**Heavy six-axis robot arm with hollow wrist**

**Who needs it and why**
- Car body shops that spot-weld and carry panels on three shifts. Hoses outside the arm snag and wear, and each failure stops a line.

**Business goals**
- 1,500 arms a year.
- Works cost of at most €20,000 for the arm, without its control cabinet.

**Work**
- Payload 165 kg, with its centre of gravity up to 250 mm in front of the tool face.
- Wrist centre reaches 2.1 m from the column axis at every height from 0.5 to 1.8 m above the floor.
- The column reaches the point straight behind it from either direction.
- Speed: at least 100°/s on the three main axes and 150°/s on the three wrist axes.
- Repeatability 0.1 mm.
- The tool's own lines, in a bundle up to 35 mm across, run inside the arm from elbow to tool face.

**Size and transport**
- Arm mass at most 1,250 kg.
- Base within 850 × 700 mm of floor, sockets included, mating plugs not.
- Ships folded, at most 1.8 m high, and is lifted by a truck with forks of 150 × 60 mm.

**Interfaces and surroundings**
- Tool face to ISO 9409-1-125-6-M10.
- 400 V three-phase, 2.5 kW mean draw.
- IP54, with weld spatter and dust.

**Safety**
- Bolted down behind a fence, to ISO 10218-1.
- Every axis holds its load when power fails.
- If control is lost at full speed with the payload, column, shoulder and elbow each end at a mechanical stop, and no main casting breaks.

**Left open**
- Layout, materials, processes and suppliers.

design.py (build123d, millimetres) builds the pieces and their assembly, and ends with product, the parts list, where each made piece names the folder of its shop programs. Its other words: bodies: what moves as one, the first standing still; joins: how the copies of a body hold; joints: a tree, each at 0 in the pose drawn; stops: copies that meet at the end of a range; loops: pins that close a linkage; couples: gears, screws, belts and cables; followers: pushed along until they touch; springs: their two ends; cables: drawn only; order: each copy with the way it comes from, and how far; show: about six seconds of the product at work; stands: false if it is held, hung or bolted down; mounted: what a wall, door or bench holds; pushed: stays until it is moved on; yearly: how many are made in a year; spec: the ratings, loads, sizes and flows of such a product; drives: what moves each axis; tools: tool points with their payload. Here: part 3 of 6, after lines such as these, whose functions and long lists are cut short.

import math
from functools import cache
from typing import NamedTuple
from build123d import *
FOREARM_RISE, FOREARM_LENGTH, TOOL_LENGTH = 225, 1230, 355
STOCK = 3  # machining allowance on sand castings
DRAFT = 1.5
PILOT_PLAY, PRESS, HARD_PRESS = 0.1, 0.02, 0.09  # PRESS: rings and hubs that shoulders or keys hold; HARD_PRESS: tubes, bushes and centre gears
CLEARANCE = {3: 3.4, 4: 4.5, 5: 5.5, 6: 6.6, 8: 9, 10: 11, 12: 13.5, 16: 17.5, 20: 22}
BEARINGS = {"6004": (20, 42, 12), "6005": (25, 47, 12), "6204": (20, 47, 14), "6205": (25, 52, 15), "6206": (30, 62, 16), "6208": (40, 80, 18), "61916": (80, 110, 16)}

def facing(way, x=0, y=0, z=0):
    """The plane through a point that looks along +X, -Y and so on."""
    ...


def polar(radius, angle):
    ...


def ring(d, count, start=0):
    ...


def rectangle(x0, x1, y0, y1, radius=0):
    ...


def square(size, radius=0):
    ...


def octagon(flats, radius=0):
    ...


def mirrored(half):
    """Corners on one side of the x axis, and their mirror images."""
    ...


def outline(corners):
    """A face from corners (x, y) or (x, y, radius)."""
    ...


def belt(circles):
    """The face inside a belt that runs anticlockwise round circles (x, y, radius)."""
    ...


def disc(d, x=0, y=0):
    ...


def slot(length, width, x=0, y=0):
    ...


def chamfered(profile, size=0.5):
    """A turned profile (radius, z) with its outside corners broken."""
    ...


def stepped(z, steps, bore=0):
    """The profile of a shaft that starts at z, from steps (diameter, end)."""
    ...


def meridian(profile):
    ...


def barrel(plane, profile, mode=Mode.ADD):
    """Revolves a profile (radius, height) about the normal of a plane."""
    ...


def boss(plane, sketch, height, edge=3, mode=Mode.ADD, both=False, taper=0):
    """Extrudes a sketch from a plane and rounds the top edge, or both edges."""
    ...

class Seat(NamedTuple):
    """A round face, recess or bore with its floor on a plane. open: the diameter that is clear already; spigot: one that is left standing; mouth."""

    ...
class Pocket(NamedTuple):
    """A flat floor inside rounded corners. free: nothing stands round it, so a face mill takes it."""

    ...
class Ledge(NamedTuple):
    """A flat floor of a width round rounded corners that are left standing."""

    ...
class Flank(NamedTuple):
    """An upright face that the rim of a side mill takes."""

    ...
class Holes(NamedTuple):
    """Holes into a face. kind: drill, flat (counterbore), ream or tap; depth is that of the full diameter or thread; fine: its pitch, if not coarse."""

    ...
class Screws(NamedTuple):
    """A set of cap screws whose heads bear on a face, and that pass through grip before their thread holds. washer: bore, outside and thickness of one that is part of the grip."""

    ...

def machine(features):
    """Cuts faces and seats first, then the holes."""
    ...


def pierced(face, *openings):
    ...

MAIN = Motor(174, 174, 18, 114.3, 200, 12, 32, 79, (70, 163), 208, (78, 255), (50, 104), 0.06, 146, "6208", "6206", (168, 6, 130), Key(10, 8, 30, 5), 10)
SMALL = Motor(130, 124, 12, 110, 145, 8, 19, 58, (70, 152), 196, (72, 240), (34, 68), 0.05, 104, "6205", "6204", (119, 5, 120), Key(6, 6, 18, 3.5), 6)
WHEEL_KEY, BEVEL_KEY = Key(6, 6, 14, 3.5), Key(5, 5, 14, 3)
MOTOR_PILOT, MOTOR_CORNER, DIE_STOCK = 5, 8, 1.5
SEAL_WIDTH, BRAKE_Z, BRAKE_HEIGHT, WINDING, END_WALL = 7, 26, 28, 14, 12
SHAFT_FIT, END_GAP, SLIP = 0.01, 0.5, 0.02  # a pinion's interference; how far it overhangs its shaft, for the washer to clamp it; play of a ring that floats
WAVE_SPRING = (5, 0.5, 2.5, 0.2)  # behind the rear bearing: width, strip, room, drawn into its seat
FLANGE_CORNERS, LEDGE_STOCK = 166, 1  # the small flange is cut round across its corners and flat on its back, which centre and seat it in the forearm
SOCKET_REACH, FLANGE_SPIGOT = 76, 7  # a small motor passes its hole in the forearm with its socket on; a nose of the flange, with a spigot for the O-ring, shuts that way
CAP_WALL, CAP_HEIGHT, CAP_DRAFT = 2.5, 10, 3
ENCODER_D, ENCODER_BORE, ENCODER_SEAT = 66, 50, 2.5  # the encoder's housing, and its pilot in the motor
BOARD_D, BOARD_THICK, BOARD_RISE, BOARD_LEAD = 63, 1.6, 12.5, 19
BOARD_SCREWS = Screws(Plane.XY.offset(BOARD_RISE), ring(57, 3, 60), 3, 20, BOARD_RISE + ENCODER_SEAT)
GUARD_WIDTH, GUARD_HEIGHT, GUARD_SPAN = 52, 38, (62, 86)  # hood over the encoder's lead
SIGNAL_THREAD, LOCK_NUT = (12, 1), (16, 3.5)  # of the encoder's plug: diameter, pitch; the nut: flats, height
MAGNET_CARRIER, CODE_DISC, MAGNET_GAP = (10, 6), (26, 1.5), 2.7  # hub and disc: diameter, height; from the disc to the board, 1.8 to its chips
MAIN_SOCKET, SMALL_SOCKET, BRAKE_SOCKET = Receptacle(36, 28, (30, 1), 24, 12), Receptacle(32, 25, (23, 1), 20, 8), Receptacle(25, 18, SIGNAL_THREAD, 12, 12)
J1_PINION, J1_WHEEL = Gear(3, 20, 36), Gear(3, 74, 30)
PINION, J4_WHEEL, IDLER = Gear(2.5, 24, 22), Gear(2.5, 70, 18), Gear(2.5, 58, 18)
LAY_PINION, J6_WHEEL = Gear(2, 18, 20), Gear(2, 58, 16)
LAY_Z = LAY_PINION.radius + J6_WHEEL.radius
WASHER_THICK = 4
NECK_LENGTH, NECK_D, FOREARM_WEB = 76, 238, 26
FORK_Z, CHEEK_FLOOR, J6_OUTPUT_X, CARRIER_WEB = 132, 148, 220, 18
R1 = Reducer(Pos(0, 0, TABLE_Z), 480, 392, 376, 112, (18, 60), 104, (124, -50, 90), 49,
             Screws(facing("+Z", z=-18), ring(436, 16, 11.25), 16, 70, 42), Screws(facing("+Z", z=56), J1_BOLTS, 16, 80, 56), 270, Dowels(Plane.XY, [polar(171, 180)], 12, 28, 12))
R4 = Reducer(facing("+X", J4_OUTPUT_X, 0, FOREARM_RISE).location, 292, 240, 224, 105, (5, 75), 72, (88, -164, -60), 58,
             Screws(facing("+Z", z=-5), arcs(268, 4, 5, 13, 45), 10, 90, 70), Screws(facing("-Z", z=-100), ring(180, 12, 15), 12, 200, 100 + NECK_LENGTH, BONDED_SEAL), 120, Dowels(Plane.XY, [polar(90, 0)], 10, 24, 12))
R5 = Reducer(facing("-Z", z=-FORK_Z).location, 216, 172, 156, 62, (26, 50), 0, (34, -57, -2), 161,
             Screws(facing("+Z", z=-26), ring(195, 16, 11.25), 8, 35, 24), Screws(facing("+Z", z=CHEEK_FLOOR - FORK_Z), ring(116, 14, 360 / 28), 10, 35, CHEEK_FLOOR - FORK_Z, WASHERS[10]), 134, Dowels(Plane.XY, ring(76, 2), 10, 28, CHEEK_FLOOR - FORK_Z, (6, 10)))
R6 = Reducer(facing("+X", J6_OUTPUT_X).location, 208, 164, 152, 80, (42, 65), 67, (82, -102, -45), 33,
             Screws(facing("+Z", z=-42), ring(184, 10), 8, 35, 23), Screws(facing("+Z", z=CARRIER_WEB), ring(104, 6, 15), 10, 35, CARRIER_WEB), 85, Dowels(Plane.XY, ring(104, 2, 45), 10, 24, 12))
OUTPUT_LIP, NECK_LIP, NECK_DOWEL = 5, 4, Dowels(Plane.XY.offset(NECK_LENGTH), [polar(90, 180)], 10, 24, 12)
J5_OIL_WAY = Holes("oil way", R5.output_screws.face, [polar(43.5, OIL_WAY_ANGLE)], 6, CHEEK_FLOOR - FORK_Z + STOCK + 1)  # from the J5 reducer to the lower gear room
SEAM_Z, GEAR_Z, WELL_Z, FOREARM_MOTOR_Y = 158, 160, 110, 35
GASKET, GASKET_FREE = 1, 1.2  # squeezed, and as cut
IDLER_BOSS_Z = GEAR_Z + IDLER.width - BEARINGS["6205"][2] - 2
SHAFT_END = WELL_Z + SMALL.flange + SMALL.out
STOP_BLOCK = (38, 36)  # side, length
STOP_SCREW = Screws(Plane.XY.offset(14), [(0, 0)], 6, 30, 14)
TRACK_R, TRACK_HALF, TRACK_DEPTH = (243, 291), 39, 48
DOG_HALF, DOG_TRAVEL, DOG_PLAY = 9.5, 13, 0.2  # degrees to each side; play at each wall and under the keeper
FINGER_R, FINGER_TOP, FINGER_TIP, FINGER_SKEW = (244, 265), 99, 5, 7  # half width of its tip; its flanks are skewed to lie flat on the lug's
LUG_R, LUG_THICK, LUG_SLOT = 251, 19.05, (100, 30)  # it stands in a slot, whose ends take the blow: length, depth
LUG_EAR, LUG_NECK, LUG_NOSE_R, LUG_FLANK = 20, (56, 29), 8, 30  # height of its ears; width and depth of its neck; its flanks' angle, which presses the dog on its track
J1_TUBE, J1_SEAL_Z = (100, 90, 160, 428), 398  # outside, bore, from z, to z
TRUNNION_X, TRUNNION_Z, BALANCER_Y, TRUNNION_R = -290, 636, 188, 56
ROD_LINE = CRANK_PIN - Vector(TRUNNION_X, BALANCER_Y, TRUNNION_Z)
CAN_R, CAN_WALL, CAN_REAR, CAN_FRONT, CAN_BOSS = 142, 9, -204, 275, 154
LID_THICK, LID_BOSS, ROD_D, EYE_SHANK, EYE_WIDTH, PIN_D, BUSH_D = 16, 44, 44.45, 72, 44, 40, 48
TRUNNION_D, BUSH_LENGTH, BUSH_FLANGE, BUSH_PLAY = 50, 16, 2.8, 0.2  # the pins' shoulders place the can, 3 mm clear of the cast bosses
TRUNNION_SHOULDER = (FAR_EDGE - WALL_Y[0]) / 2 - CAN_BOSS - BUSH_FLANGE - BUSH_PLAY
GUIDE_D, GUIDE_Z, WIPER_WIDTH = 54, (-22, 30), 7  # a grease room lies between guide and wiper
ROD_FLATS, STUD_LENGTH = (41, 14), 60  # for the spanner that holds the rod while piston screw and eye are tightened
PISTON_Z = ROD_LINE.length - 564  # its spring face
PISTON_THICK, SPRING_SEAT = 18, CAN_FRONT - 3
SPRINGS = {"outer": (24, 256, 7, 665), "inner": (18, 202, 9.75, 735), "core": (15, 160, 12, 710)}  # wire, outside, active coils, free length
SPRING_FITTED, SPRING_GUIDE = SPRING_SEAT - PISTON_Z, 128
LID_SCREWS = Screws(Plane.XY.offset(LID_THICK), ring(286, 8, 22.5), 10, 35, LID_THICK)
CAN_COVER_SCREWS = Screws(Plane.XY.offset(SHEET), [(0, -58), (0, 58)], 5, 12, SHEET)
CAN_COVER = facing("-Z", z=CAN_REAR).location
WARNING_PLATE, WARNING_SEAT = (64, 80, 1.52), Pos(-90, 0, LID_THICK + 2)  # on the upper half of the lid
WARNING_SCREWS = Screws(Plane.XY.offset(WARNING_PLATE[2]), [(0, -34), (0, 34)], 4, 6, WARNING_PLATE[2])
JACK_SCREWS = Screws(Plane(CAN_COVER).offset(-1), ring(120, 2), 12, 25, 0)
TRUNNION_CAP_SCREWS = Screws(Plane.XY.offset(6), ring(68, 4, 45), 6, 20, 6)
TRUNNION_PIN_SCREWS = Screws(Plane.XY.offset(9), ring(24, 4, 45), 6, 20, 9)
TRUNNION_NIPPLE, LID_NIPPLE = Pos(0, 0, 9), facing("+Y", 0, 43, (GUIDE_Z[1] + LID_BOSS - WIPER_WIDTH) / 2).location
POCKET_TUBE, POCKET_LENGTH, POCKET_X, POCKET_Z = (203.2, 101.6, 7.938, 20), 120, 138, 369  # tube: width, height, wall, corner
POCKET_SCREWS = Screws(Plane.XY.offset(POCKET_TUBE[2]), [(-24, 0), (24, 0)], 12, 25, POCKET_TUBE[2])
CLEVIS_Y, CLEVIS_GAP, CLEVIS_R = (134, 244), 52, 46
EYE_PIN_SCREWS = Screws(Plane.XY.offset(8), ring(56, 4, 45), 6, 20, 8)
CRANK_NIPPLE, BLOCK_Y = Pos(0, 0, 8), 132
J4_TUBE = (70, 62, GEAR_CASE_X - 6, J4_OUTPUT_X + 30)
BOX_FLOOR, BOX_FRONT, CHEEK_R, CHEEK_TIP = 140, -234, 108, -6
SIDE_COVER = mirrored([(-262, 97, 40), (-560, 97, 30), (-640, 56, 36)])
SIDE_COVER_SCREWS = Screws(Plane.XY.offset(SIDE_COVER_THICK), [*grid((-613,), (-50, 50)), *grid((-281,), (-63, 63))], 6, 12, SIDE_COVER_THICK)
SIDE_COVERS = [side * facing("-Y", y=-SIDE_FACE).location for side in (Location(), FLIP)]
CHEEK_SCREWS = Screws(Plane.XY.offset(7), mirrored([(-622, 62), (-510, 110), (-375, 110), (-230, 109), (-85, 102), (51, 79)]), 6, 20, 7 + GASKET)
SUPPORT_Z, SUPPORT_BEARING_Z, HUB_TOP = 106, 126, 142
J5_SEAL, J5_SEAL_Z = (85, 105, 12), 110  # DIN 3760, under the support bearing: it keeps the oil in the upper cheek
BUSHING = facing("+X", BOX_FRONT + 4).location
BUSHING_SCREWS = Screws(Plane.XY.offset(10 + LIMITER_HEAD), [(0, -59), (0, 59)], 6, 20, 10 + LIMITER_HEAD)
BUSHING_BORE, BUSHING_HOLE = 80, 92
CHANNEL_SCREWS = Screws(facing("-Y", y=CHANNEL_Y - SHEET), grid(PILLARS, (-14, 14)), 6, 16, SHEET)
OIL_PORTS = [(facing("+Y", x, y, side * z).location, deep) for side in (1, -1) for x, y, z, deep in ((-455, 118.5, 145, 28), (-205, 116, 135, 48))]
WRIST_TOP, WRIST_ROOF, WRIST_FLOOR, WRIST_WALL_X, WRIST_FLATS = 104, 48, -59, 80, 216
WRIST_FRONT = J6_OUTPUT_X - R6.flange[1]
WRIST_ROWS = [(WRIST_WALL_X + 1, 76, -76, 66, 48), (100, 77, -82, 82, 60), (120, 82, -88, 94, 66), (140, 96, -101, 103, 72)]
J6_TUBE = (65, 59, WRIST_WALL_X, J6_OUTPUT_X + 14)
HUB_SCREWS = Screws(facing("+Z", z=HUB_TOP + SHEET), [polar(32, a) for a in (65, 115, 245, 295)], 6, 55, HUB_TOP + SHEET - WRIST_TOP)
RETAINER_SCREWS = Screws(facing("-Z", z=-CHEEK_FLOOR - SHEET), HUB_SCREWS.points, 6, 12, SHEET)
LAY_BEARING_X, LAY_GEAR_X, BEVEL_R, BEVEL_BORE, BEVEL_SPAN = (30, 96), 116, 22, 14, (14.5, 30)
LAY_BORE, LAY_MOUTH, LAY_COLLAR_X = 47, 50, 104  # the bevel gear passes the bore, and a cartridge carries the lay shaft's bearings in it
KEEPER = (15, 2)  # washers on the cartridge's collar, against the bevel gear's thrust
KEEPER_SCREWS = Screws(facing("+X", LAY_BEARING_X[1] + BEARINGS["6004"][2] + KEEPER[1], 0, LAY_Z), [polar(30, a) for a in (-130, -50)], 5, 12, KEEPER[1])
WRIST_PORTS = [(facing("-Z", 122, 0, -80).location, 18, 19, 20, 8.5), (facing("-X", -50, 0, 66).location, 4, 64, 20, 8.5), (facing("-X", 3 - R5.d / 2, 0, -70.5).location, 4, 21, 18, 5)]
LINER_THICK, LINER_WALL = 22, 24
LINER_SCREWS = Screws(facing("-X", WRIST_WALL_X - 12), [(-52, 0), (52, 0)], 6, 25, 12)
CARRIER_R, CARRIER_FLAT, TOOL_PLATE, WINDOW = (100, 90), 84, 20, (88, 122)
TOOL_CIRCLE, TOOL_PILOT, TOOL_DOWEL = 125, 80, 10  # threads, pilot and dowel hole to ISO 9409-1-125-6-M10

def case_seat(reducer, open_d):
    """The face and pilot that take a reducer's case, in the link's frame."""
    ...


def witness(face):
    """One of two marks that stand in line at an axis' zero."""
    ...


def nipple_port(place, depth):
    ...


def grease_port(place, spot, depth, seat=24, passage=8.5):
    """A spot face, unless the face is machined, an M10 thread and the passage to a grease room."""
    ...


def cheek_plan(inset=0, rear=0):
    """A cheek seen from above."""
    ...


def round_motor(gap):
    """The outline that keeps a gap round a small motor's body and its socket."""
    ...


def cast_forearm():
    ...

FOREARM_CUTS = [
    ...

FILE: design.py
    Seat("support bearing seat", facing("+Z", z=SUPPORT_BEARING_Z - 2), BEARINGS["61916"][1] + SLIP, CHEEK_FLOOR - SUPPORT_BEARING_Z + 2, 94, mouth=CHEEK_FLOOR - SUPPORT_BEARING_Z + 2),  # the ring floats
    Seat("J5 seal seat", facing("+Z", z=J5_SEAL_Z), J5_SEAL[1], SUPPORT_BEARING_Z - 2 - J5_SEAL_Z, 94, mouth=SUPPORT_BEARING_Z - 2 - J5_SEAL_Z),
    Seat("J5 screw face", facing("-Z", z=-CHEEK_FLOOR), 142, STOCK + 1),
    Seat("J5 shaft bearing seat", facing("-Z", z=-CHEEK_FLOOR + 12), BEARINGS["6005"][1], 12, mouth=12),
    RETAINER_SCREWS.tapped("retainer threads"),
    Seat("J5 shaft hole", facing("-Z", z=-FORK_Z + STOCK + 1), 40, 8),
    R5.output_screws.moved(R5.frame).clear("J5 reducer screw holes")._replace(depth=CHEEK_FLOOR - FORK_Z + STOCK + 1),
    R5.output_screws.moved(R5.frame).sunk(0, "washer seats"),
    Holes("dowel holes", facing("-Z", z=-CHEEK_FLOOR), R5.dowels.points, R5.dowels.d, CHEEK_FLOOR - FORK_Z + STOCK + 1, "ream"),
    J5_OIL_WAY._replace(face=R5.output_screws.moved(R5.frame).face),
    Flank("J5 reducer face", facing("+Z", z=-FORK_Z), 166, 166, STOCK),
    *(Pocket("side cover seat", Plane(p), [(x + (2 if x > -400 else -2 if x < -600 else 0), y + math.copysign(2, y), r + 2) for x, y, r in SIDE_COVER], 5) for p in SIDE_COVERS),
    *(SIDE_COVER_SCREWS.moved(p).tapped("side cover threads", 14) for p in SIDE_COVERS),
    Pocket("bushing face", Plane(BUSHING), rectangle(-62, 62, -76, 76, 50), 14),
    BUSHING_SCREWS.moved(BUSHING).tapped("bushing threads"),
    CHANNEL_SCREWS.tapped("channel threads"),
    *(cut for place, deep in OIL_PORTS for cut in grease_port(place, 7, deep, 20)),
    witness(facing("+X", CHEEK_TIP + CHEEK_R + 1.2, 0, 144))._replace(depth=3),
]


def make_forearm():
    with BuildPart() as forearm:
        add(cast_forearm())
        machine(FOREARM_CUTS)
    return forearm.part


COVER_STOCK = 0.4
COVER_ROWS = [(-COVER_STOCK, 0, 0), (9, 1.5, 10), (24, 7, 30), (37, 14, 48), (46, 27, 62)]  # z, inset, how far the rear end has come forward
COVER_ROOM = [(-1, 20, 0), (22, 23, 26), (37, 33, 55)]
COVER_FALL = 0.9  # degrees by which the crown falls toward the tip


def cover_level(z, inset, rear, crown):
    """A level of a cheek cover: the higher it lies, the more it falls toward the tip."""
    return Pos(-560, 0, z) * Rot(0, COVER_FALL * max(z, 0) / crown, 0) * Pos(560, 0, 0) * cheek_plan(inset, rear)


@cache
def cast_cheek_cover():
    with BuildPart() as cover:
        loft([cover_level(*row, COVER_ROWS[-1][0]) for row in COVER_ROWS])
        loft([cover_level(*row, COVER_ROOM[-1][0] * 2.2) for row in COVER_ROOM], ruled=True, mode=Mode.SUBTRACT)
        # A notch for each screw, open to the side
        for x, y in CHEEK_SCREWS.points:
            outward = math.degrees(math.atan2(y, x - min(max(x, -540), CHEEK_TIP)))
            extrude(CHEEK_SCREWS.face.location * Pos(x, y) * Rot(0, 0, outward) * slot(44, 14, 15), 45, taper=-2, mode=Mode.SUBTRACT)
    return cover.part


CHEEK_COVER_CUTS = [Pocket("seam", facing("-Z"), rectangle(-650, CHEEK_R + 5, -125, 125), COVER_STOCK + 1, True), CHEEK_SCREWS.clear()]


def make_cheek_cover():
    with BuildPart() as cover:
        add(cast_cheek_cover())
        machine(CHEEK_COVER_CUTS)
    return cover.part


@cache
def cast_wrist_body():
    under = -FORK_Z + R5.flange[1]
    with BuildPart() as wrist:
        # Front housing of the J6 reducer, and its flange
        loft([facing("+X", x) * outline(rectangle(-half, half, low, high, radius)) for x, half, low, high, radius in WRIST_ROWS])
        boss(facing("-X", WRIST_FRONT + STOCK), outline(octagon(WRIST_FLATS, 20)), 20 + STOCK, 6)
        # Lower disc, upper arm and its collar
        barrel(Plane.XY, [(0, under - STOCK), (R5.d / 2, under - STOCK), (R5.d / 2 - 1, WRIST_FLOOR, 4), (0, WRIST_FLOOR)])
        boss(facing("+Z", z=WRIST_ROOF), belt([(0, 0, 52), (105, -30, 26), (105, 30, 26)]), WRIST_TOP - WRIST_ROOF - 0.5, 8, both=True)
        barrel(Plane.XY, [(0, 78), (50, 78), (76, 96, 3), (76, WRIST_TOP + STOCK), (0, WRIST_TOP + STOCK)])
        boss(facing("+X", 100, 0, 80), outline(rectangle(-34, 34, -20, 26, 12)), 42, 3)
        boss(facing("-X", WRIST_WALL_X + 6), outline(rectangle(-64, 64, -25, 25, 16)), 6 + STOCK, 1)
        # Gear room and bundle passage
        barrel(facing("+X"), [(0, 60), (28, 60), (28, 112), (63, 112, 3), (65, 141), (78, 141), (79, 170), (0, 170)], Mode.SUBTRACT)
    return wrist.part


WRIST_CUTS = [
    *case_seat(R5, 0)[:1],
    Seat("J5 reducer pilot", facing("-Z", z=-FORK_Z + R5.length + 2), R5.body + PILOT_PLAY, R5.length - R5.flange[1] + 2, mouth=R5.length - R5.flange[1] + 2),
    R5.case_screws.moved(R5.frame).tapped("J5 reducer threads"),
    Seat("J6 reducer face", facing("+X", WRIST_FRONT), 240, STOCK, 150),
    case_seat(R6, 124)[1],
    R6.case_screws.moved(R6.frame).tapped("J6 reducer threads"),
    Seat("J6 tube seat", facing("+X", WRIST_WALL_X + 12), J6_TUBE[0] - HARD_PRESS, 20, 54, mouth=20),
    Seat("lay shaft mouth", facing("+X", LAY_COLLAR_X, 0, LAY_Z), LAY_MOUTH, WRIST_FRONT - LAY_COLLAR_X),
    Seat("lay shaft bearing seat", facing("+X", 12, 0, LAY_Z), LAY_BORE, LAY_COLLAR_X - 12),
    Holes("keeper seats", KEEPER_SCREWS.face.offset(32), KEEPER_SCREWS.points, KEEPER[0] + 4, 32 + KEEPER[1], "flat"),
    KEEPER_SCREWS.tapped("keeper threads"),
    *(cut for port in WRIST_PORTS for cut in grease_port(*port)),
    *(witness(facing("+Z", x, 0, z)) for x, z in ((112, 106), (146, WRIST_FLATS / 2))),
    Seat("hub face", facing("+Z", z=WRIST_TOP), 160, STOCK),
    Seat("hub pilot", facing("+Z", z=WRIST_TOP - 4), 52, 4, mouth=4),
    Seat("cross bevel room", facing("+Z", z=LAY_Z + 2), 48, WRIST_TOP - LAY_Z - 6),
    HUB_SCREWS.tapped("hub threads"),
    Pocket("liner face", facing("-X", WRIST_WALL_X), rectangle(-76, 76, -28, 28, 10), STOCK),
    LINER_SCREWS.tapped("liner threads"),
]


def make_wrist_body():
    with BuildPart() as wrist:
        add(cast_wrist_body())
        machine(WRIST_CUTS)
    return wrist.part


@cache
def cast_wrist_liner():
    low, high, back = WRIST_FLOOR + 2, WRIST_ROOF - 2, WRIST_WALL_X - LINER_WALL
    with BuildPart() as liner:
        boss(facing("+Z", z=low), disc(224), LINER_THICK, 9, both=True)
        boss(facing("+Z", z=high - 17), belt([(0, 0, 58), (70, -44, 20), (70, 44, 20)]), 17, 7, both=True)
        boss(facing("-X", WRIST_WALL_X + 10), outline(rectangle(-82, 82, -high + 1, -low - 1, 22)), LINER_WALL + 10, 10)
        boss(facing("+Y", y=-54), outline([(10, 4 - high), (70, 4 - high), (70, -low - 4), (10, -low - 4), (10, -low - LINER_THICK + 1), (back + 1, -low - LINER_THICK + 1, 22), (back + 1, 16 - high, 22), (10, 16 - high)]), 108, 3, both=True)
        extrude(facing("+X", WRIST_WALL_X + 2) * outline(square(260)), 60, mode=Mode.SUBTRACT)
        barrel(facing("+X"), [(0, 20), (30, 20), (30, back + 2), (30, WRIST_WALL_X + 10), (0, WRIST_WALL_X + 10)], Mode.SUBTRACT)
        boss(facing("+Z", z=low - 5), outline(mirrored([(48, 76, 14), (-50, 92, 50), (-104, 30, 40)])), 17, 4, Mode.SUBTRACT, taper=3)
    return liner.part


LINER_CUTS = [Pocket("seat", facing("+X", WRIST_WALL_X), rectangle(-90, 90, -65, 55), 2, True), LINER_SCREWS.sunk(22, "counterbores"), LINER_SCREWS.clear()]


def make_wrist_liner():
    with BuildPart() as liner:
        add(cast_wrist_liner())
        machine(LINER_CUTS)
    return liner.part


@cache
def cast_tool_carrier():
    """The reducer's face is z = 0."""
    length, (rear, front) = TOOL_LENGTH - J6_OUTPUT_X, CARRIER_R
    with BuildPart() as carrier:
        revolve(meridian([(28, -STOCK), (72, -STOCK), (73, -OUTPUT_LIP - STOCK), (82, -OUTPUT_LIP - STOCK), (83, 6), (rear, 8, 3), (front, length + STOCK), (27, length + STOCK), (27, length - TOOL_PLATE), (front - 13, length - TOOL_PLATE, 8), (rear - 16, CARRIER_WEB + 2, 8), (28, CARRIER_WEB + 2)]), Axis.Z)
        for way in ("+X", "-X"):
            extrude(facing(way).offset(CARRIER_FLAT) * outline(square(400)), 30, mode=Mode.SUBTRACT)
        extrude(facing("+X", z=CARRIER_WEB + 4 + WINDOW[0] / 2) * slot(WINDOW[1], WINDOW[0]), rear, both=True, mode=Mode.SUBTRACT)
    return carrier.part


TOOL_FACE = facing("+Z", z=TOOL_LENGTH - J6_OUTPUT_X)
CARRIER_CUTS = [
    Seat("lip", facing("-Z", z=-OUTPUT_LIP), 170, STOCK, 140),
    Seat("reducer seat", facing("-Z"), R6.output + PILOT_PLAY, OUTPUT_LIP, 50, mouth=OUTPUT_LIP),
    R6.dowels.ahead(),
    witness(facing("+Y", 0, CARRIER_R[0], 16))._replace(depth=3),
    Seat("tube seal seat", facing("-Z", z=9), 80, 9, 54, mouth=9),
    Seat("tube hole", facing("-Z", z=CARRIER_WEB + 3), 68, CARRIER_WEB - 6, 54),
    Seat("tool face", TOOL_FACE, 190, STOCK, 50),
    Seat("tool pilot", TOOL_FACE.offset(-TOOL_PLATE - 1), TOOL_PILOT, TOOL_PLATE + 1, 52, mouth=TOOL_PLATE + 1),
    Holes("tool threads", TOOL_FACE, ring(TOOL_CIRCLE, 6), 10, TOOL_PLATE + 3, "tap"),
    Holes("dowel hole", TOOL_FACE, [polar(TOOL_CIRCLE / 2, 90)], TOOL_DOWEL, 12, "ream"),
    Holes("driver holes and screw seats", TOOL_FACE, R6.output_screws.points, 17, TOOL_LENGTH - J6_OUTPUT_X - CARRIER_WEB, "flat"),
    R6.output_screws.clear_from_behind(),
]


def make_tool_carrier():
    with BuildPart() as carrier:
        add(cast_tool_carrier())
        machine(CARRIER_CUTS)
    return carrier.part


CAN_ROOM = [(0, CAN_REAR - 40), (48, CAN_REAR - 40), (48, CAN_REAR + 16), (CAN_R - CAN_WALL, CAN_REAR + 16, 30), (CAN_R - CAN_WALL, CAN_FRONT + 50), (0, CAN_FRONT + 50)]


@cache
def can_skin():
    with BuildPart() as skin:
        revolve(meridian([(0, CAN_REAR - STOCK), (74, CAN_REAR - STOCK), (77, CAN_REAR + 3), (CAN_R, CAN_REAR + 7, 38), (CAN_R, CAN_FRONT - 40, 20), (CAN_R + 12, CAN_FRONT - 26, 4), (CAN_R + 12, CAN_FRONT + STOCK), (0, CAN_FRONT + STOCK)]), Axis.Z)
        for way in ("+Y", "-Y"):
            barrel(facing(way), [(0, 100), (56, 100), (43, CAN_BOSS + STOCK - 1), (0, CAN_BOSS + STOCK + 1.5)])
        barrel(facing("+X", 0, -90, -62), [(0, 60), (17, 60), (15, 146, 7), (0, 146)])
    return skin.part


@cache
def cast_balancer_can():
    with BuildPart() as can:
        add(can_skin())
        revolve(meridian(CAN_ROOM), Axis.Z, mode=Mode.SUBTRACT)
    return can.part

CAN_CUTS = [
    Seat("lid face", facing("+Z", z=CAN_FRONT), 2 * CAN_R + 36, STOCK + 4, 2 * CAN_R - 24),
    Seat("lid pilot", facing("+Z", z=CAN_FRONT - 6), 270 + PILOT_PLAY, 6, 2 * CAN_R - 24, mouth=6),
    LID_SCREWS.moved(Pos(0, 0, CAN_FRONT)).tapped("lid threads"),
    Seat("cover face", Plane(CAN_COVER), 160, STOCK + 2, 90),
    CAN_COVER_SCREWS.moved(CAN_COVER).tapped("cover threads"),
    JACK_SCREWS._replace(face=Plane(CAN_COVER)).tapped("jack threads", 20),
    *(cut for way in ("+Y", "-Y") for face in [facing(way).offset(CAN_BOSS)] for cut in (Seat("trunnion face", face, 96, STOCK + 2), Seat("bush seat", face.offset(-BUSH_LENGTH - 1), BUSH_D, BUSH_LENGTH + 1, mouth=BUSH_LENGTH + 1))),
]


def make_balancer_can():
    with BuildPart() as can:
        add(cast_balancer_can())
        machine(CAN_CUTS)
    return can.part


@cache
def cast_balancer_lid():
    """The can's rim is z = 0. Its hub guides the core spring"""
    with BuildPart() as lid:
        revolve(meridian([(0, -26), (SPRING_GUIDE / 2 - 3, -26, 3), (SPRING_GUIDE / 2 - 1, -3 - STOCK), (135 + STOCK, -3 - STOCK), (136 + STOCK, -STOCK), (CAN_R + 14.5, -STOCK), (CAN_R + 13.5, LID_THICK + 2, 5), (43, LID_THICK + 2, 5), (42, LID_BOSS + STOCK), (0, LID_BOSS + STOCK)]), Axis.Z)
    return lid.part


LID_CUTS = [
    Seat("spring face", facing("-Z", z=-3), 284, STOCK, spigot=SPRING_GUIDE),
    Seat("flange", facing("-Z"), 320, 2 * STOCK, spigot=270),
    Seat("rim", facing("-Z", z=LID_THICK + 3), 350, LID_THICK + 3, spigot=2 * (CAN_R + 12)),
    Seat("boss face", facing("+Z", z=LID_BOSS), 90, STOCK),
    Seat("guide seat", facing("+Z", z=GUIDE_Z[0]), GUIDE_D, LID_BOSS - GUIDE_Z[0], mouth=LID_BOSS - GUIDE_Z[0]),
    Seat("rod hole", facing("+Z", z=-26.5), 48, 26.5 + GUIDE_Z[0]),
    *nipple_port(LID_NIPPLE, 18),
    WARNING_SCREWS.moved(WARNING_SEAT).tapped("warning plate threads"),
    LID_SCREWS.sunk(3),
    LID_SCREWS.clear(),
]


def make_balancer_lid():
    with BuildPart() as lid:
        add(cast_balancer_lid())
        machine(LID_CUTS)
    return lid.part


@cache
def cast_rod_eye():
    """The pin's axis is z, and the shank points to -x"""
    with BuildPart() as eye:
        extrude(belt([(0, 0, 42), (-EYE_SHANK + 6, 16, 9), (-EYE_SHANK + 6, -16, 9)]), EYE_WIDTH / 2 + 2, both=True, taper=DRAFT)
    return eye.part


EYE_CUTS = [
    *(Pocket("side", facing(way).offset(EYE_WIDTH / 2), rectangle(-EYE_SHANK - 8, 46, -46, 46), 2, True) for way in ("+Z", "-Z")),
    Seat("bush seat", facing("+Z", z=-EYE_WIDTH / 2 - 1), BUSH_D, EYE_WIDTH + 1, mouth=EYE_WIDTH + 1),
    Pocket("rod face", facing("-X", -EYE_SHANK), square(60), STOCK + 1, True),
    Holes("stud thread", facing("-X", -EYE_SHANK), [(0, 0)], 20, 34, "tap"),
]


def make_rod_eye():
    with BuildPart() as eye:
        add(cast_rod_eye())
        machine(EYE_CUTS)
    return eye.part


@cache
def finger_section(z):
    """The dog's finger at a height over the track."""
    half, draft = FINGER_TIP + (FINGER_TOP - z) * math.tan(math.radians(LUG_FLANK)), (z - TRACK_DEPTH) * math.tan(math.radians(DRAFT))
    return facing("+Z", z=z) * outline(mirrored([(x, half + (x - LUG_R) * math.tan(math.radians(FINGER_SKEW)), 2) for x in (FINGER_R[1] - draft, FINGER_R[0] + draft)]))


def dog_plan():
    """The dog's shoe from above: its back lies on the track's outer wall, and its ends are radial."""
    inner, outer, run_out = TRACK_R[0] + DOG_PLAY, TRACK_R[1] - DOG_PLAY, 1.5
    return mirrored([(outer / math.cos(math.radians(DOG_HALF - run_out)), 0, outer), (*polar(outer / math.cos(math.radians(run_out)), DOG_HALF), 3), (inner, inner * math.tan(math.radians(DOG_HALF)), 3)])


@cache
def cast_stop_dog():
    """A shoe that runs round z on z = 0, with a finger for the lug"""
    with BuildPart() as dog:
        extrude(facing("+Z", z=-STOCK) * Face(outline(dog_plan()).outer_wire().offset_2d(STOCK + 1)), TRACK_DEPTH + 2 * STOCK, taper=DRAFT)
        loft([finger_section(z) for z in (TRACK_DEPTH, FINGER_TOP)], ruled=True)
    return dog.part


DOG_CUTS = [
    Pocket("sole", facing("-Z"), rectangle(TRACK_R[0] - 8, TRACK_R[1] + 8, -56, 56), STOCK, True),
    Ledge("sides", facing("-Z", z=TRACK_DEPTH + STOCK + 1), dog_plan(), 20, TRACK_DEPTH + STOCK + 2),
    Pocket("shoulder", facing("+Z", z=TRACK_DEPTH - DOG_PLAY), rectangle(FINGER_R[1] + 1, TRACK_R[1] + 5, -60, 60, 10), STOCK + 1),
]


def make_stop_dog():
    with BuildPart() as dog:
        add(cast_stop_dog())
        machine(DOG_CUTS)
    return dog.part


# ================================================================ pieces of the motors inside
def turned(profile):
    revolve(meridian(chamfered(profile)), Axis.Z)


def tie_rods(m):
    return Screws(facing("+Z", z=m.stator[0] - 2 * m.tie[1] + m.tie[2]), ring(m.tie[0], 4, 22.5), m.tie[1], m.tie[2], m.tie[2] - 2 * m.tie[1])


def cap_screws(m):
    return Screws(facing("+Z", z=m.end + CAP_HEIGHT - 4), ring(m.tie[0], 4, 67.5), 4, 16, CAP_HEIGHT - 4)


def dome_screws(m):
    return cap_screws(m)._replace(points=ring(m.dome[0] + 14, 4, 45), length=12)


def brake_screws(m):
    return Screws(facing("+Z", z=BRAKE_Z + BRAKE_HEIGHT - 6), ring(m.room - 24, 3, 60), 5, 30, BRAKE_HEIGHT - 6)


def board_z(m):
    return m.end + BOARD_RISE


def front_bearing_z(m):
    """The brake's face holds this bearing's outer ring on its shoulder."""
    return BRAKE_Z - BEARINGS[m.front][2]


def rear_bearing_z(m):
    """This bearing's outer ring slides in its seat, against a wave spring."""
    return m.end - END_WALL - WAVE_SPRING[2] - BEARINGS[m.rear][2]


def socket_of(m):
    return MAIN_SOCKET if m is MAIN else SMALL_SOCKET


def plug_places(m):
    """Power, brake and encoder plug; the small motor's brake shares the power plug."""
    power = facing("+X", m.body / 2 - 2, 0, m.end - 24).location
    on_wall = lambda x, draft, rise: Pos(x, 0, m.end) * Rot(0, -draft, 0) * facing("+X", z=rise).location
    if m is SMALL:
        return power, None, on_wall(m.dome[0] / 2 + 2, CAP_DRAFT, m.dome[1] - m.end - 14)
    return power, facing("+X", m.body / 2 - 2, 0, 54).location, on_wall(GUARD_SPAN[1], DRAFT, GUARD_HEIGHT - 15)


def motor_flange_room(m):
    seat, low = BEARINGS[m.front][1] / 2 - DIE_STOCK, -MOTOR_PILOT - DIE_STOCK
    return [(0, low), (m.shaft / 2 + 2, low), (m.shaft / 2 + 3, front_bearing_z(m) + 2), (seat - 0.5, front_bearing_z(m) + 2), (seat, BRAKE_Z + DIE_STOCK),
            (m.room / 2 - 1.5, BRAKE_Z + DIE_STOCK, 2), (m.room / 2 + 0.5, m.stator[0] + DIE_STOCK), (0, m.stator[0] + DIE_STOCK)]


@cache
def cast_motor_flange(m):
    top, back, half = m.stator[0] + DIE_STOCK, m.flange + LEDGE_STOCK * (m is SMALL), m.size / 2 + 0.3
    plate = square(2 * half, 14) if m is MAIN else mirrored([(FLANGE_CORNERS / 2 + DIE_STOCK, 30, 14), (55, half, 14), (-half, half, 14)])
    with BuildPart() as flange:
        extrude(facing("+Z", z=back) * outline(octagon(m.body, MOTOR_CORNER)), top - back, taper=0.7)
        extrude(facing("-Z", z=back) * outline(plate), back + DIE_STOCK, taper=DRAFT)
        if m is SMALL:
            extrude(facing("+Z", z=back) * outline(round_motor(0)), FLANGE_SPIGOT, taper=0.7)
        barrel(Plane.XY, [(0, 0), (m.pilot / 2 + 2, 0), (m.pilot / 2 + DIE_STOCK, -MOTOR_PILOT - DIE_STOCK), (0, -MOTOR_PILOT - DIE_STOCK)])
        barrel(Plane.XY, motor_flange_room(m), Mode.SUBTRACT)
    return flange.part


def seal_size(m):
    """Radial shaft seal to DIN 3760: bore, outside."""
    return (38, 52) if m is MAIN else (24, 35)


def motor_flange_cuts(m):
    seat = front_bearing_z(m)
    return [
        Seat("mounting face", facing("-Z"), m.size * 1.4, MOTOR_PILOT + 2, spigot=m.pilot),
        Seat("pilot's end", facing("-Z", z=-MOTOR_PILOT), m.pilot + 4, DIE_STOCK, m.shaft),
        Seat("seal seat", facing("-Z", z=SEAL_WIDTH - MOTOR_PILOT), seal_size(m)[1], SEAL_WIDTH, m.shaft, mouth=SEAL_WIDTH),
        Seat("stator face", facing("+Z", z=m.stator[0]), m.body * 1.1, DIE_STOCK, m.room - 4),
        Seat("stator pilot", facing("+Z", z=m.stator[0] - 4), m.room + 3 + PILOT_PLAY, 4, m.room - 4, mouth=4),
        Seat("brake seat", facing("+Z", z=BRAKE_Z), m.room - 6, DIE_STOCK + 1, BEARINGS[m.front][1] - 6),
        Seat("bearing seat", facing("+Z", z=seat), BEARINGS[m.front][1] - PRESS, BRAKE_Z - seat, m.shaft, mouth=BRAKE_Z - seat),
        Seat("shaft hole", facing("+Z", z=SEAL_WIDTH - MOTOR_PILOT - 1), seal_size(m)[1] - 4, seat + MOTOR_PILOT - SEAL_WIDTH + 1, m.shaft),
        Seat("inner ring relief", facing("+Z", z=seat - 1), BEARINGS[m.front][1] - 10, 1, seal_size(m)[1] - 4),
        Holes("mounting holes", facing("-Z"), ring(m.circle, 4, 45), CLEARANCE[m.screw], m.flange + 0.5),
        tie_rods(m).tapped("tie rod threads"),
        brake_screws(m).tapped("brake threads"),
        *(BRAKE_SOCKET.cuts(plug_places(m)[1], 15) if m is MAIN else [
            Seat("corners", facing("-Z", z=m.flange + LEDGE_STOCK + 0.5), FLANGE_CORNERS + 24, m.flange + LEDGE_STOCK + DIE_STOCK + 0.5, spigot=FLANGE_CORNERS),
            Ledge("back of the flange", facing("+Z", z=m.flange), round_motor(0.05), 26, LEDGE_STOCK)]),
    ]


def motor_rear_room(m):
    low, top, seat = m.stator[1] - DIE_STOCK, m.end + DIE_STOCK, BEARINGS[m.rear][1] / 2
    wall = m.end - END_WALL
    return [(0, low), (m.room / 2 + 0.5, low), (m.room / 2 - 1, wall, 4), (seat + 10, wall, 3), (seat + 9, rear_bearing_z(m) - 2), (seat - DIE_STOCK, rear_bearing_z(m) - 2),
            (seat - DIE_STOCK - 0.5, wall - 2), (seat - 7, wall - 2), (seat - 8, top), (0, top)]


@cache
def cast_motor_rear(m):
    low, top = m.stator[1] - DIE_STOCK, m.end + DIE_STOCK
    with BuildPart() as rear:
        extrude(facing("+Z", z=low) * outline(octagon(m.body, MOTOR_CORNER)), top - low, taper=0.7)
        barrel(Plane.XY, motor_rear_room(m), Mode.SUBTRACT)
    return rear.part


def motor_rear_cuts(m):
    deep = m.end - END_WALL - rear_bearing_z(m) + 2
    return [
        Seat("stator face", facing("-Z", z=m.stator[1]), m.body * 1.1, DIE_STOCK, m.room - 4),
        Seat("stator pilot", facing("-Z", z=m.stator[1] + 4), m.room + 3 + PILOT_PLAY, 4, m.room - 4, mouth=4),
        Seat("bearing seat", facing("-Z", z=m.end - END_WALL), BEARINGS[m.rear][1] + SLIP, deep, BEARINGS[m.rear][1] - 18, mouth=deep),
        Seat("cap face", facing("+Z", z=m.end), m.body * 1.1, DIE_STOCK, 28),
        Seat("encoder pilot", facing("+Z", z=m.end - ENCODER_SEAT), ENCODER_D, ENCODER_SEAT, 28, mouth=ENCODER_SEAT),
        BOARD_SCREWS.moved(Pos(0, 0, m.end)).tapped("encoder threads"),
        dome_screws(m).tapped("dome threads"),
        tie_rods(m).sunk(m.end - tie_rods(m).face.origin.Z, "tie rod counterbores"),
        tie_rods(m).clear("tie rod holes")._replace(depth=tie_rods(m).face.origin.Z - m.stator[1] + 0.5),
        cap_screws(m).tapped("cap threads"),
        *socket_of(m).cuts(plug_places(m)[0], 17),
    ]


def cast_and_cut(casting, cuts):
    with BuildPart() as piece:
        add(casting)
        machine(cuts)
    return piece.part


def make_main_motor_flange():
    return cast_and_cut(cast_motor_flange(MAIN), motor_flange_cuts(MAIN))


def make_small_motor_flange():
    return cast_and_cut(cast_motor_flange(SMALL), motor_flange_cuts(SMALL))


def make_main_motor_rear():
    return cast_and_cut(cast_motor_rear(MAIN), motor_rear_cuts(MAIN))


def make_small_motor_rear():
    return cast_and_cut(cast_motor_rear(SMALL), motor_rear_cuts(SMALL))


def magnet_z(m):
    """The shaft's rear end. A brass hub carries the encoder's code disc, and holds its magnet away from the steel."""
    return board_z(m) - BOARD_THICK - MAGNET_GAP - MAGNET_CARRIER[1]


def motor_shaft_profile(m):
    front, rear, end = BEARINGS[m.front], BEARINGS[m.rear], magnet_z(m)
    return stepped(END_GAP - m.out, [(m.shaft + SHAFT_FIT, -m.out + pinion_of(m).width), (seal_size(m)[0], front_bearing_z(m)), (front[0] + 0.01, BRAKE_Z), (front[0] + 4 + m.shrink, m.stator[0]),
                            (m.rotor[0] + m.shrink, m.stator[1]), (m.rotor[0] + 4, m.stator[1] + 6), (rear[0] + 5, rear_bearing_z(m)), (rear[0] + 0.01, rear_bearing_z(m) + rear[2]), (14, end)])


def pinion_of(m):
    return J1_PINION if m is MAIN else PINION


def key_z(m):
    return -m.out + pinion_of(m).width / 2


def end_screw(m):
    """Holds the pinion through its washer; on the shaft's end, z outward."""
    return Screws(Plane.XY.offset(WASHER_THICK), [(0, 0)], m.end_screw, 25 if m is MAIN else 16, WASHER_THICK)


def motor_shaft_cuts(m):
    return [end_screw(m).moved(facing("-Z", z=END_GAP - m.out).location).tapped("end thread"), Holes("magnet seat", facing("+Z", z=magnet_z(m)), [(0, 0)], 6.1, 7, "flat"), m.key.seat(m.shaft, key_z(m))]


def turned_and_cut(profile, cuts=()):
    with BuildPart() as piece:
        turned(profile)
        machine(cuts)
    return piece.part


def make_main_motor_shaft():
    return turned_and_cut(motor_shaft_profile(MAIN), motor_shaft_cuts(MAIN))


def make_small_motor_shaft():
    return turned_and_cut(motor_shaft_profile(SMALL), motor_shaft_cuts(SMALL))


def cap_body(m, wall=0):
    """The encoder cap's outside, or with a wall its inside."""
    rim = facing("+Z", z=m.end)
    with BuildPart() as body:
        extrude(rim * outline(octagon(m.body - 2 - 2 * wall, MOTOR_CORNER - wall)), CAP_HEIGHT - wall, taper=CAP_DRAFT)
        extrude(rim * outline(octagon(m.dome[0] + 4 - 2 * wall, 6 - wall / 2)), m.dome[1] - m.end - wall, taper=CAP_DRAFT)
        if m is MAIN:
            extrude(rim * outline(rectangle(GUARD_SPAN[0] + wall, GUARD_SPAN[1] - wall, wall - GUARD_WIDTH / 2, GUARD_WIDTH / 2 - wall, 4 - wall / 2)), GUARD_HEIGHT - wall, taper=DRAFT)
            extrude(rim * outline(rectangle(20, GUARD_SPAN[0] + 8, wall - 12, 12 - wall, 2)), GUARD_HEIGHT - 8 - wall, taper=DRAFT)
    return body.part


@cache
def mould_motor_cap(m):
    with BuildPart() as cap:
        add(cap_body(m))
        add(cap_body(m, CAP_WALL), mode=Mode.SUBTRACT)
        for x, y in cap_screws(m).points + dome_screws(m).points:
            seat, radius = CAP_HEIGHT - 4, min(m.body / 2 - abs(max(x, y, key=abs)) - 2.2, 7.2)
            barrel(facing("+Z", x, y, m.end), [(0, 0), (radius, 0), (radius + 0.2, CAP_HEIGHT - 1), (0, CAP_HEIGHT - 1)])
            barrel(facing("+Z", x, y, m.end), [(0, -1), (2.25, -1), (2.4, seat), (3.8, seat), (4, CAP_HEIGHT + 1), (0, CAP_HEIGHT + 1)], Mode.SUBTRACT)
        # A pair of ribs on each slanted side of the dome
        rib = lambda y: outline(rectangle(m.dome[0] / 2 - 0.2, m.dome[0] / 2 + 9, y - 1.5, y + 1.5))
        extrude([facing("+Z", z=m.end + CAP_HEIGHT - 1) * (Rot(0, 0, a) * rib(y)) for a in (45, 135, 225, 315) for y in (-8, 8)], 20, taper=1)
        split(bisect_by=Plane.XY.offset(m.end + GASKET))
    return cap.part


def motor_cap_cuts(m):
    face = Plane(plug_places(m)[2])
    return [Holes("encoder plug hole", face.offset(1), [(0, 0)], SIGNAL_THREAD[0] + 0.2, 6)]


def make_main_motor_cap():
    return cast_and_cut(mould_motor_cap(MAIN), motor_cap_cuts(MAIN))


def make_small_motor_cap():
    return cast_and_cut(mould_motor_cap(SMALL), motor_cap_cuts(SMALL))


def make_encoder_board():
    with BuildPart() as board:
        extrude(pierced(disc(BOARD_D), *(disc(3.2, x, y) for x, y in BOARD_SCREWS.points)), BOARD_THICK)
    return board.part


# ================================================================ gears, shafts and tubes
def gear_blank(gear, bore):
    return stepped(0, [(2 * gear.tip, gear.width)], bore)


def keyed_gear(gear, bore, key):
    with BuildPart() as wheel:
        turned(gear_blank(gear, bore))
        extrude(gear.sketch(), gear.width, mode=Mode.INTERSECT)
        extrude(key.way(bore), gear.width, mode=Mode.SUBTRACT)
    return wheel.part


def make_j1_pinion():
    return keyed_gear(J1_PINION, MAIN.shaft, MAIN.key)


def make_wrist_pinion():
    return keyed_gear(PINION, SMALL.shaft, SMALL.key)


def make_j1_centre_gear():
    return keyed_gear(J1_WHEEL, R1.sleeve[0] - 4, WHEEL_KEY)


def make_j4_centre_gear():
    return keyed_gear(J4_WHEEL, R4.sleeve[0] - 2, WHEEL_KEY)


def make_j6_centre_gear():
    return keyed_gear(J6_WHEEL, R6.sleeve[0] - 2, WHEEL_KEY)


IDLER_BORE, HUB_BORE, LAY_SEAT = (BEARINGS[number][1] - PRESS for number in ("6205", "6005", "6004"))
CIRCLIP, CIRCLIP_GROOVE = (52, 2), (55, 2.15)  # DIN 472: bore, thickness; its groove: diameter, width
IDLER_SHOULDER, IDLER_HUB = IDLER_BOSS_Z - GEAR_Z, (33, -2, 23)  # the bearing lies between shoulder and circlip; hub: radius, from z, to z
CIRCLIP_Z = IDLER_SHOULDER + BEARINGS["6205"][2]
IDLER_PROFILE = [(IDLER_BORE / 2, IDLER_SHOULDER), (23, IDLER_SHOULDER), (23, IDLER_HUB[1]), IDLER_HUB[:2], (IDLER_HUB[0], 0), (IDLER.tip, 0), (IDLER.tip, IDLER.width), (IDLER_HUB[0], IDLER.width), IDLER_HUB[::2],
                 (CIRCLIP[0] / 2 + 0.1, IDLER_HUB[2]), (CIRCLIP[0] / 2 + 0.1, CIRCLIP_Z + 1.2), (IDLER_BORE / 2, CIRCLIP_Z + 1)]  # the ring slides as far as the groove


def make_idler():
    with BuildPart() as idler:
        turned(IDLER_PROFILE)
        extrude(Pos(0, 0, IDLER_HUB[1]) * IDLER.sketch(), IDLER_HUB[2] - IDLER_HUB[1], mode=Mode.INTERSECT)
        extrude(Pos(0, 0, CIRCLIP_Z) * disc(CIRCLIP_GROOVE[0]), CIRCLIP_GROOVE[1], mode=Mode.SUBTRACT)
    return idler.part


def washer_profile(m):
    return stepped(0, [(m.shaft + 12, WASHER_THICK)], CLEARANCE[m.end_screw])


PROFILES = {
    "idler pin": [(5.5, -4.8), (12.49, -4.8), (12.49, 15), (16, 15), (16, 19), (9, 19), (9, 13), (5.5, 13)],
    "J1 cable tube": stepped(J1_TUBE[2], [(J1_TUBE[0] - 4 + HARD_PRESS, J1_TUBE[2] + 22), (J1_TUBE[0], J1_TUBE[3])], J1_TUBE[1]),
    "J4 cable tube": stepped(J4_TUBE[2], [(J4_TUBE[0], J4_TUBE[3] - 26), (J4_TUBE[0] - 2 + HARD_PRESS, J4_TUBE[3])], J4_TUBE[1]),
    "J6 cable tube": stepped(J6_TUBE[2] + 12, [(J6_TUBE[0], J6_TUBE[3])], J6_TUBE[1]),
    "neck": [(J4_TUBE[0] / 2 - 1, 4), (J4_TUBE[0] / 2 + 3, 4), (J4_TUBE[0] / 2 + 3, 0), ((R4.output + PILOT_PLAY) / 2, 0), ((R4.output + PILOT_PLAY) / 2, -NECK_LIP),
             (NECK_D / 2, -NECK_LIP), (NECK_D / 2, NECK_LENGTH), (65, NECK_LENGTH), (65, NECK_LENGTH + 5), (58, NECK_LENGTH + 5),
             (58, 34), (J4_TUBE[1] / 2, 34), (J4_TUBE[1] / 2, 30), (J4_TUBE[0] / 2 - 1, 30)],
    "support hub": [(22, WRIST_TOP - 3), (25.95, WRIST_TOP - 3), (25.95, WRIST_TOP), (J5_SEAL[0] / 2 - 2, WRIST_TOP), (J5_SEAL[0] / 2, WRIST_TOP + 4), (J5_SEAL[0] / 2, SUPPORT_BEARING_Z),
                    (40.005, SUPPORT_BEARING_Z), (40.005, HUB_TOP), (HUB_BORE / 2, HUB_TOP), (HUB_BORE / 2, WRIST_TOP + 2), (22, WRIST_TOP + 2)],
    "cross shaft": stepped(LAY_Z + BEVEL_SPAN[0], [(BEVEL_BORE + PRESS, WRIST_TOP + 2), (25.01, WRIST_TOP + 14), (30, HUB_TOP - 12), (25.01, HUB_TOP), (24, SHAFT_END - PINION.width), (SMALL.shaft + SHAFT_FIT, SHAFT_END - END_GAP)]),
    "J5 input shaft": stepped(FORK_Z - 26, [(SMALL.shaft + SHAFT_FIT, CHEEK_FLOOR - 12), (25.01, CHEEK_FLOOR), (30, SHAFT_END - PINION.width), (SMALL.shaft + SHAFT_FIT, SHAFT_END - END_GAP)]),
    "lay spacer": stepped(LAY_BEARING_X[0] + BEARINGS["6004"][2], [(25, LAY_BEARING_X[1])], 20.2),
    "lay cartridge": [*stepped(LAY_BEARING_X[0], [(LAY_BORE - SLIP, LAY_COLLAR_X), (LAY_MOUTH - 0.5, LAY_BEARING_X[1] + 12)])[1:-1],
                      *stepped(LAY_BEARING_X[0], [(LAY_SEAT, LAY_BEARING_X[0] + 12), (37, LAY_BEARING_X[1]), (LAY_SEAT, LAY_BEARING_X[1] + 12)])[-2:0:-1]],
    "lay shaft": [(0, BEVEL_SPAN[0] + 3.46), *stepped(BEVEL_SPAN[0], [(BEVEL_BORE + PRESS, LAY_BEARING_X[0]), (20.01, LAY_BEARING_X[1] + 12), (25, LAY_GEAR_X), (2 * LAY_PINION.tip, LAY_GEAR_X + LAY_PINION.width)], 4)[:-1], (0, LAY_GEAR_X + LAY_PINION.width)],
    "trunnion cap": stepped(-4, [(TRUNNION_D - 0.05, 0), (88, 6), (44, 9)]),
    "trunnion pin": stepped(-TRUNNION_SHOULDER - BUSH_FLANGE - BUSH_PLAY - BUSH_LENGTH, [(PIN_D - 0.04, -TRUNNION_SHOULDER), (TRUNNION_D - 0.04, -4)]),
    "crank pin": stepped(CLEVIS_Y[0] - CLEVIS_Y[1], [(PIN_D - 0.04, 0), (70, 8)]),
    "trunnion bush": stepped(-BUSH_LENGTH, [(BUSH_D + HARD_PRESS, 0), (64, BUSH_FLANGE)], PIN_D + 0.1),
    "eye bush": stepped(-EYE_WIDTH / 2 - 1, [(BUSH_D + HARD_PRESS, EYE_WIDTH / 2 + 1)], PIN_D + 0.1),  # it floats in the cored slot of the crank
    "rod guide": stepped(GUIDE_Z[0], [(GUIDE_D + HARD_PRESS, GUIDE_Z[1])], ROD_D + 0.17),
    "piston": [(11, -PISTON_THICK), (80, -PISTON_THICK), (80, -12), (CAN_R - CAN_WALL - 5, -12), (CAN_R - CAN_WALL - 5, 0), (SPRING_GUIDE / 2, 0), (SPRING_GUIDE / 2, 10), (ROD_D / 2 + 0.1, 10), (ROD_D / 2 + 0.1, 4), (11, 4)],
    "fork bushing": [(BUSHING_BORE / 2, -8), (BUSHING_HOLE / 2 - 0.5, -8), (BUSHING_HOLE / 2 - 0.5, 0), (72, 0), (72, 10), (52, 10), (51, 20), (46, 20), (BUSHING_BORE / 2, 8)],
    "encoder housing": [(ENCODER_BORE / 2, -ENCODER_SEAT), (ENCODER_D / 2 - 0.015, -ENCODER_SEAT), (ENCODER_D / 2 - 0.015, BOARD_RISE), (BOARD_D / 2 + 0.05, BOARD_RISE), (BOARD_D / 2 + 0.05, BOARD_RISE - BOARD_THICK), (ENCODER_BORE / 2, BOARD_RISE - BOARD_THICK)],
}
SHAFT_NOSE = [end_screw(SMALL).moved(Pos(0, 0, SHAFT_END - END_GAP)).tapped("end thread"), SMALL.key.seat(SMALL.shaft, SHAFT_END - PINION.width / 2)]
J5_KEY_Z, BEVEL_KEY_Z = FORK_Z - 14, sum(BEVEL_SPAN) / 2
GREASE_GROOVE = facing("-X", 1.5 - PIN_D / 2, 0, BALANCER_Y - CLEVIS_Y[1])  # on the crank pin's unloaded side
CUTS = {
    "neck": [Holes("screw holes", facing("+Z", z=NECK_LENGTH), R4.output_screws.points, CLEARANCE[12], NECK_LENGTH + 0.5), R4.dowels.ahead(), NECK_DOWEL.behind(), witness(facing("+Y", 0, NECK_D / 2, 16))],
    "support hub": [HUB_SCREWS.clear()],
    "stop block": [Holes("screw hole", facing("+Z", z=STOP_BLOCK[1]), [(0, 0)], CLEARANCE[STOP_SCREW.d], STOP_BLOCK[1] + 2), STOP_SCREW.sunk(STOP_BLOCK[1] - STOP_SCREW.grip, "counterbore")],
    "encoder housing": [BOARD_SCREWS.clear_from_behind()],
    "cross shaft": [*SHAFT_NOSE, BEVEL_KEY.seat(BEVEL_BORE, LAY_Z + BEVEL_KEY_Z)],
    "lay shaft": [BEVEL_KEY.seat(BEVEL_BORE, BEVEL_KEY_Z)],
    "J5 input shaft": [*SHAFT_NOSE, SMALL.key.seat(SMALL.shaft, J5_KEY_Z)],
    "trunnion cap": [TRUNNION_CAP_SCREWS.clear(), TRUNNION_PIN_SCREWS._replace(grip=13).clear("pin screw holes"), *nipple_port(TRUNNION_NIPPLE, 14)],
    "trunnion pin": [TRUNNION_PIN_SCREWS._replace(grip=13).tapped(), Holes("grease way", facing("+Z", z=-4), [(0, 0)], 8, 69)],  # the grease comes back through the bush
    "crank pin": [Pocket("grease groove", GREASE_GROOVE, rectangle(-2.5, 2.5, -17, 17, 2.5), 2.5), Holes("cross hole", GREASE_GROOVE, [(0, -8)], 4, PIN_D / 2), EYE_PIN_SCREWS.clear(), *nipple_port(CRANK_NIPPLE, 60)],
    "fork bushing": [BUSHING_SCREWS.clear("sleeve holes")._replace(d=BUSHING_SCREWS.d + 3), *(Pocket("flat", facing("+Z", z=-1), rectangle(s * 52, s * 80, -60, 60, 5), 12) for s in (-1, 1))],
}


def lathe_piece(name):
    return turned_and_cut(PROFILES[name], CUTS.get(name, ()))


def make_main_end_washer():
    return turned_and_cut(washer_profile(MAIN))


def make_small_end_washer():
    return turned_and_cut(washer_profile(SMALL))


def make_idler_pin():
    return lathe_piece("idler pin")


def make_j1_cable_tube():
    return lathe_piece("J1 cable tube")


def make_j4_cable_tube():
    return lathe_piece("J4 cable tube")


def make_j6_cable_tube():
    return lathe_piece("J6 cable tube")


def make_neck():
    return lathe_piece("neck")


def make_support_hub():
    return lathe_piece("support hub")


def make_cross_shaft():
    return lathe_piece("cross shaft")


def make_j5_input_shaft():
    return lathe_piece("J5 input shaft")


def make_lay_shaft():
    with BuildPart() as shaft:
        turned(PROFILES["lay shaft"])
        extrude(facing("+Z", z=LAY_GEAR_X) * pierced(disc(60), LAY_PINION.sketch()), LAY_PINION.width, mode=Mode.SUBTRACT)
        machine(CUTS["lay shaft"])
    return shaft.part


def make_lay_spacer():
    return lathe_piece("lay spacer")


def make_lay_cartridge():
    return lathe_piece("lay cartridge")


def make_encoder_housing():
    return lathe_piece("encoder housing")


def make_stop_block():
    with BuildPart() as block:
        extrude(outline(square(STOP_BLOCK[0])), STOP_BLOCK[1])
        machine(CUTS["stop block"])
    return block.part


def make_fork_bushing():
    return lathe_piece("fork bushing")


# ================================================================ pieces of the balancer
ROD_LENGTH = ROD_LINE.length - EYE_SHANK - PISTON_Z - 4
ROD_CUTS = [
    Holes("piston thread", facing("-Z"), [(0, 0)], 20, 36, "tap"),
    Holes("stud thread", facing("+Z", z=ROD_LENGTH), [(0, 0)], 20, 36, "tap"),
    *(Pocket("flat", facing(way, z=ROD_LENGTH).offset(ROD_FLATS[0] / 2), rectangle(-20, 20, -ROD_FLATS[1], ROD_FLATS[1], 7), 2) for way in ("+X", "-X")),
]


def make_balancer_rod():
    with BuildPart() as rod:
        extrude(disc(ROD_D), ROD_LENGTH)
        machine(ROD_CUTS)
    return rod.part


def make_piston():
    return lathe_piece("piston")


def make_trunnion_cap():
    return lathe_piece("trunnion cap")


def make_trunnion_pin():
    return lathe_piece("trunnion pin")


def make_crank_pin():
    return lathe_piece("crank pin")


def make_trunnion_bush():
    return lathe_piece("trunnion bush")


def make_eye_bush():
    return lathe_piece("eye bush")


def make_rod_guide():
    return lathe_piece("rod guide")


def coil(wire, outside):
    with BuildPart() as spring:
        extrude(pierced(disc(outside), disc(outside - 2 * wire)), SPRING_FITTED)
    return spring.part


def make_outer_spring():
    return coil(*SPRINGS["outer"][:2])


def make_inner_spring():
    return coil(*SPRINGS["inner"][:2])


def make_core_spring():
    return coil(*SPRINGS["core"][:2])


# ================================================================ tube, sheet and mouldings
POCKET_CUTS = [
    Pocket("driver slot", facing("+Z", z=POCKET_TUBE[0] - 10), rectangle(-42, 42, -17, 17, 17), 11),
    Holes("screw holes", facing("-Z"), POCKET_SCREWS.points, CLEARANCE[12], POCKET_TUBE[2] + 0.5),
]


def make_fork_pocket():
    """The face that lies on the turret is z = 0; the fork goes in along x."""
    width, height, wall, corner = POCKET_TUBE
    with BuildPart() as pocket:
        extrude(facing("+X", z=width / 2) * pierced(*(outline(rectangle(w - height / 2, height / 2 - w, w - width / 2, width / 2 - w, corner - w)) for w in (0, wall))), POCKET_LENGTH / 2, both=True)
        machine(POCKET_CUTS)
    return pocket.part
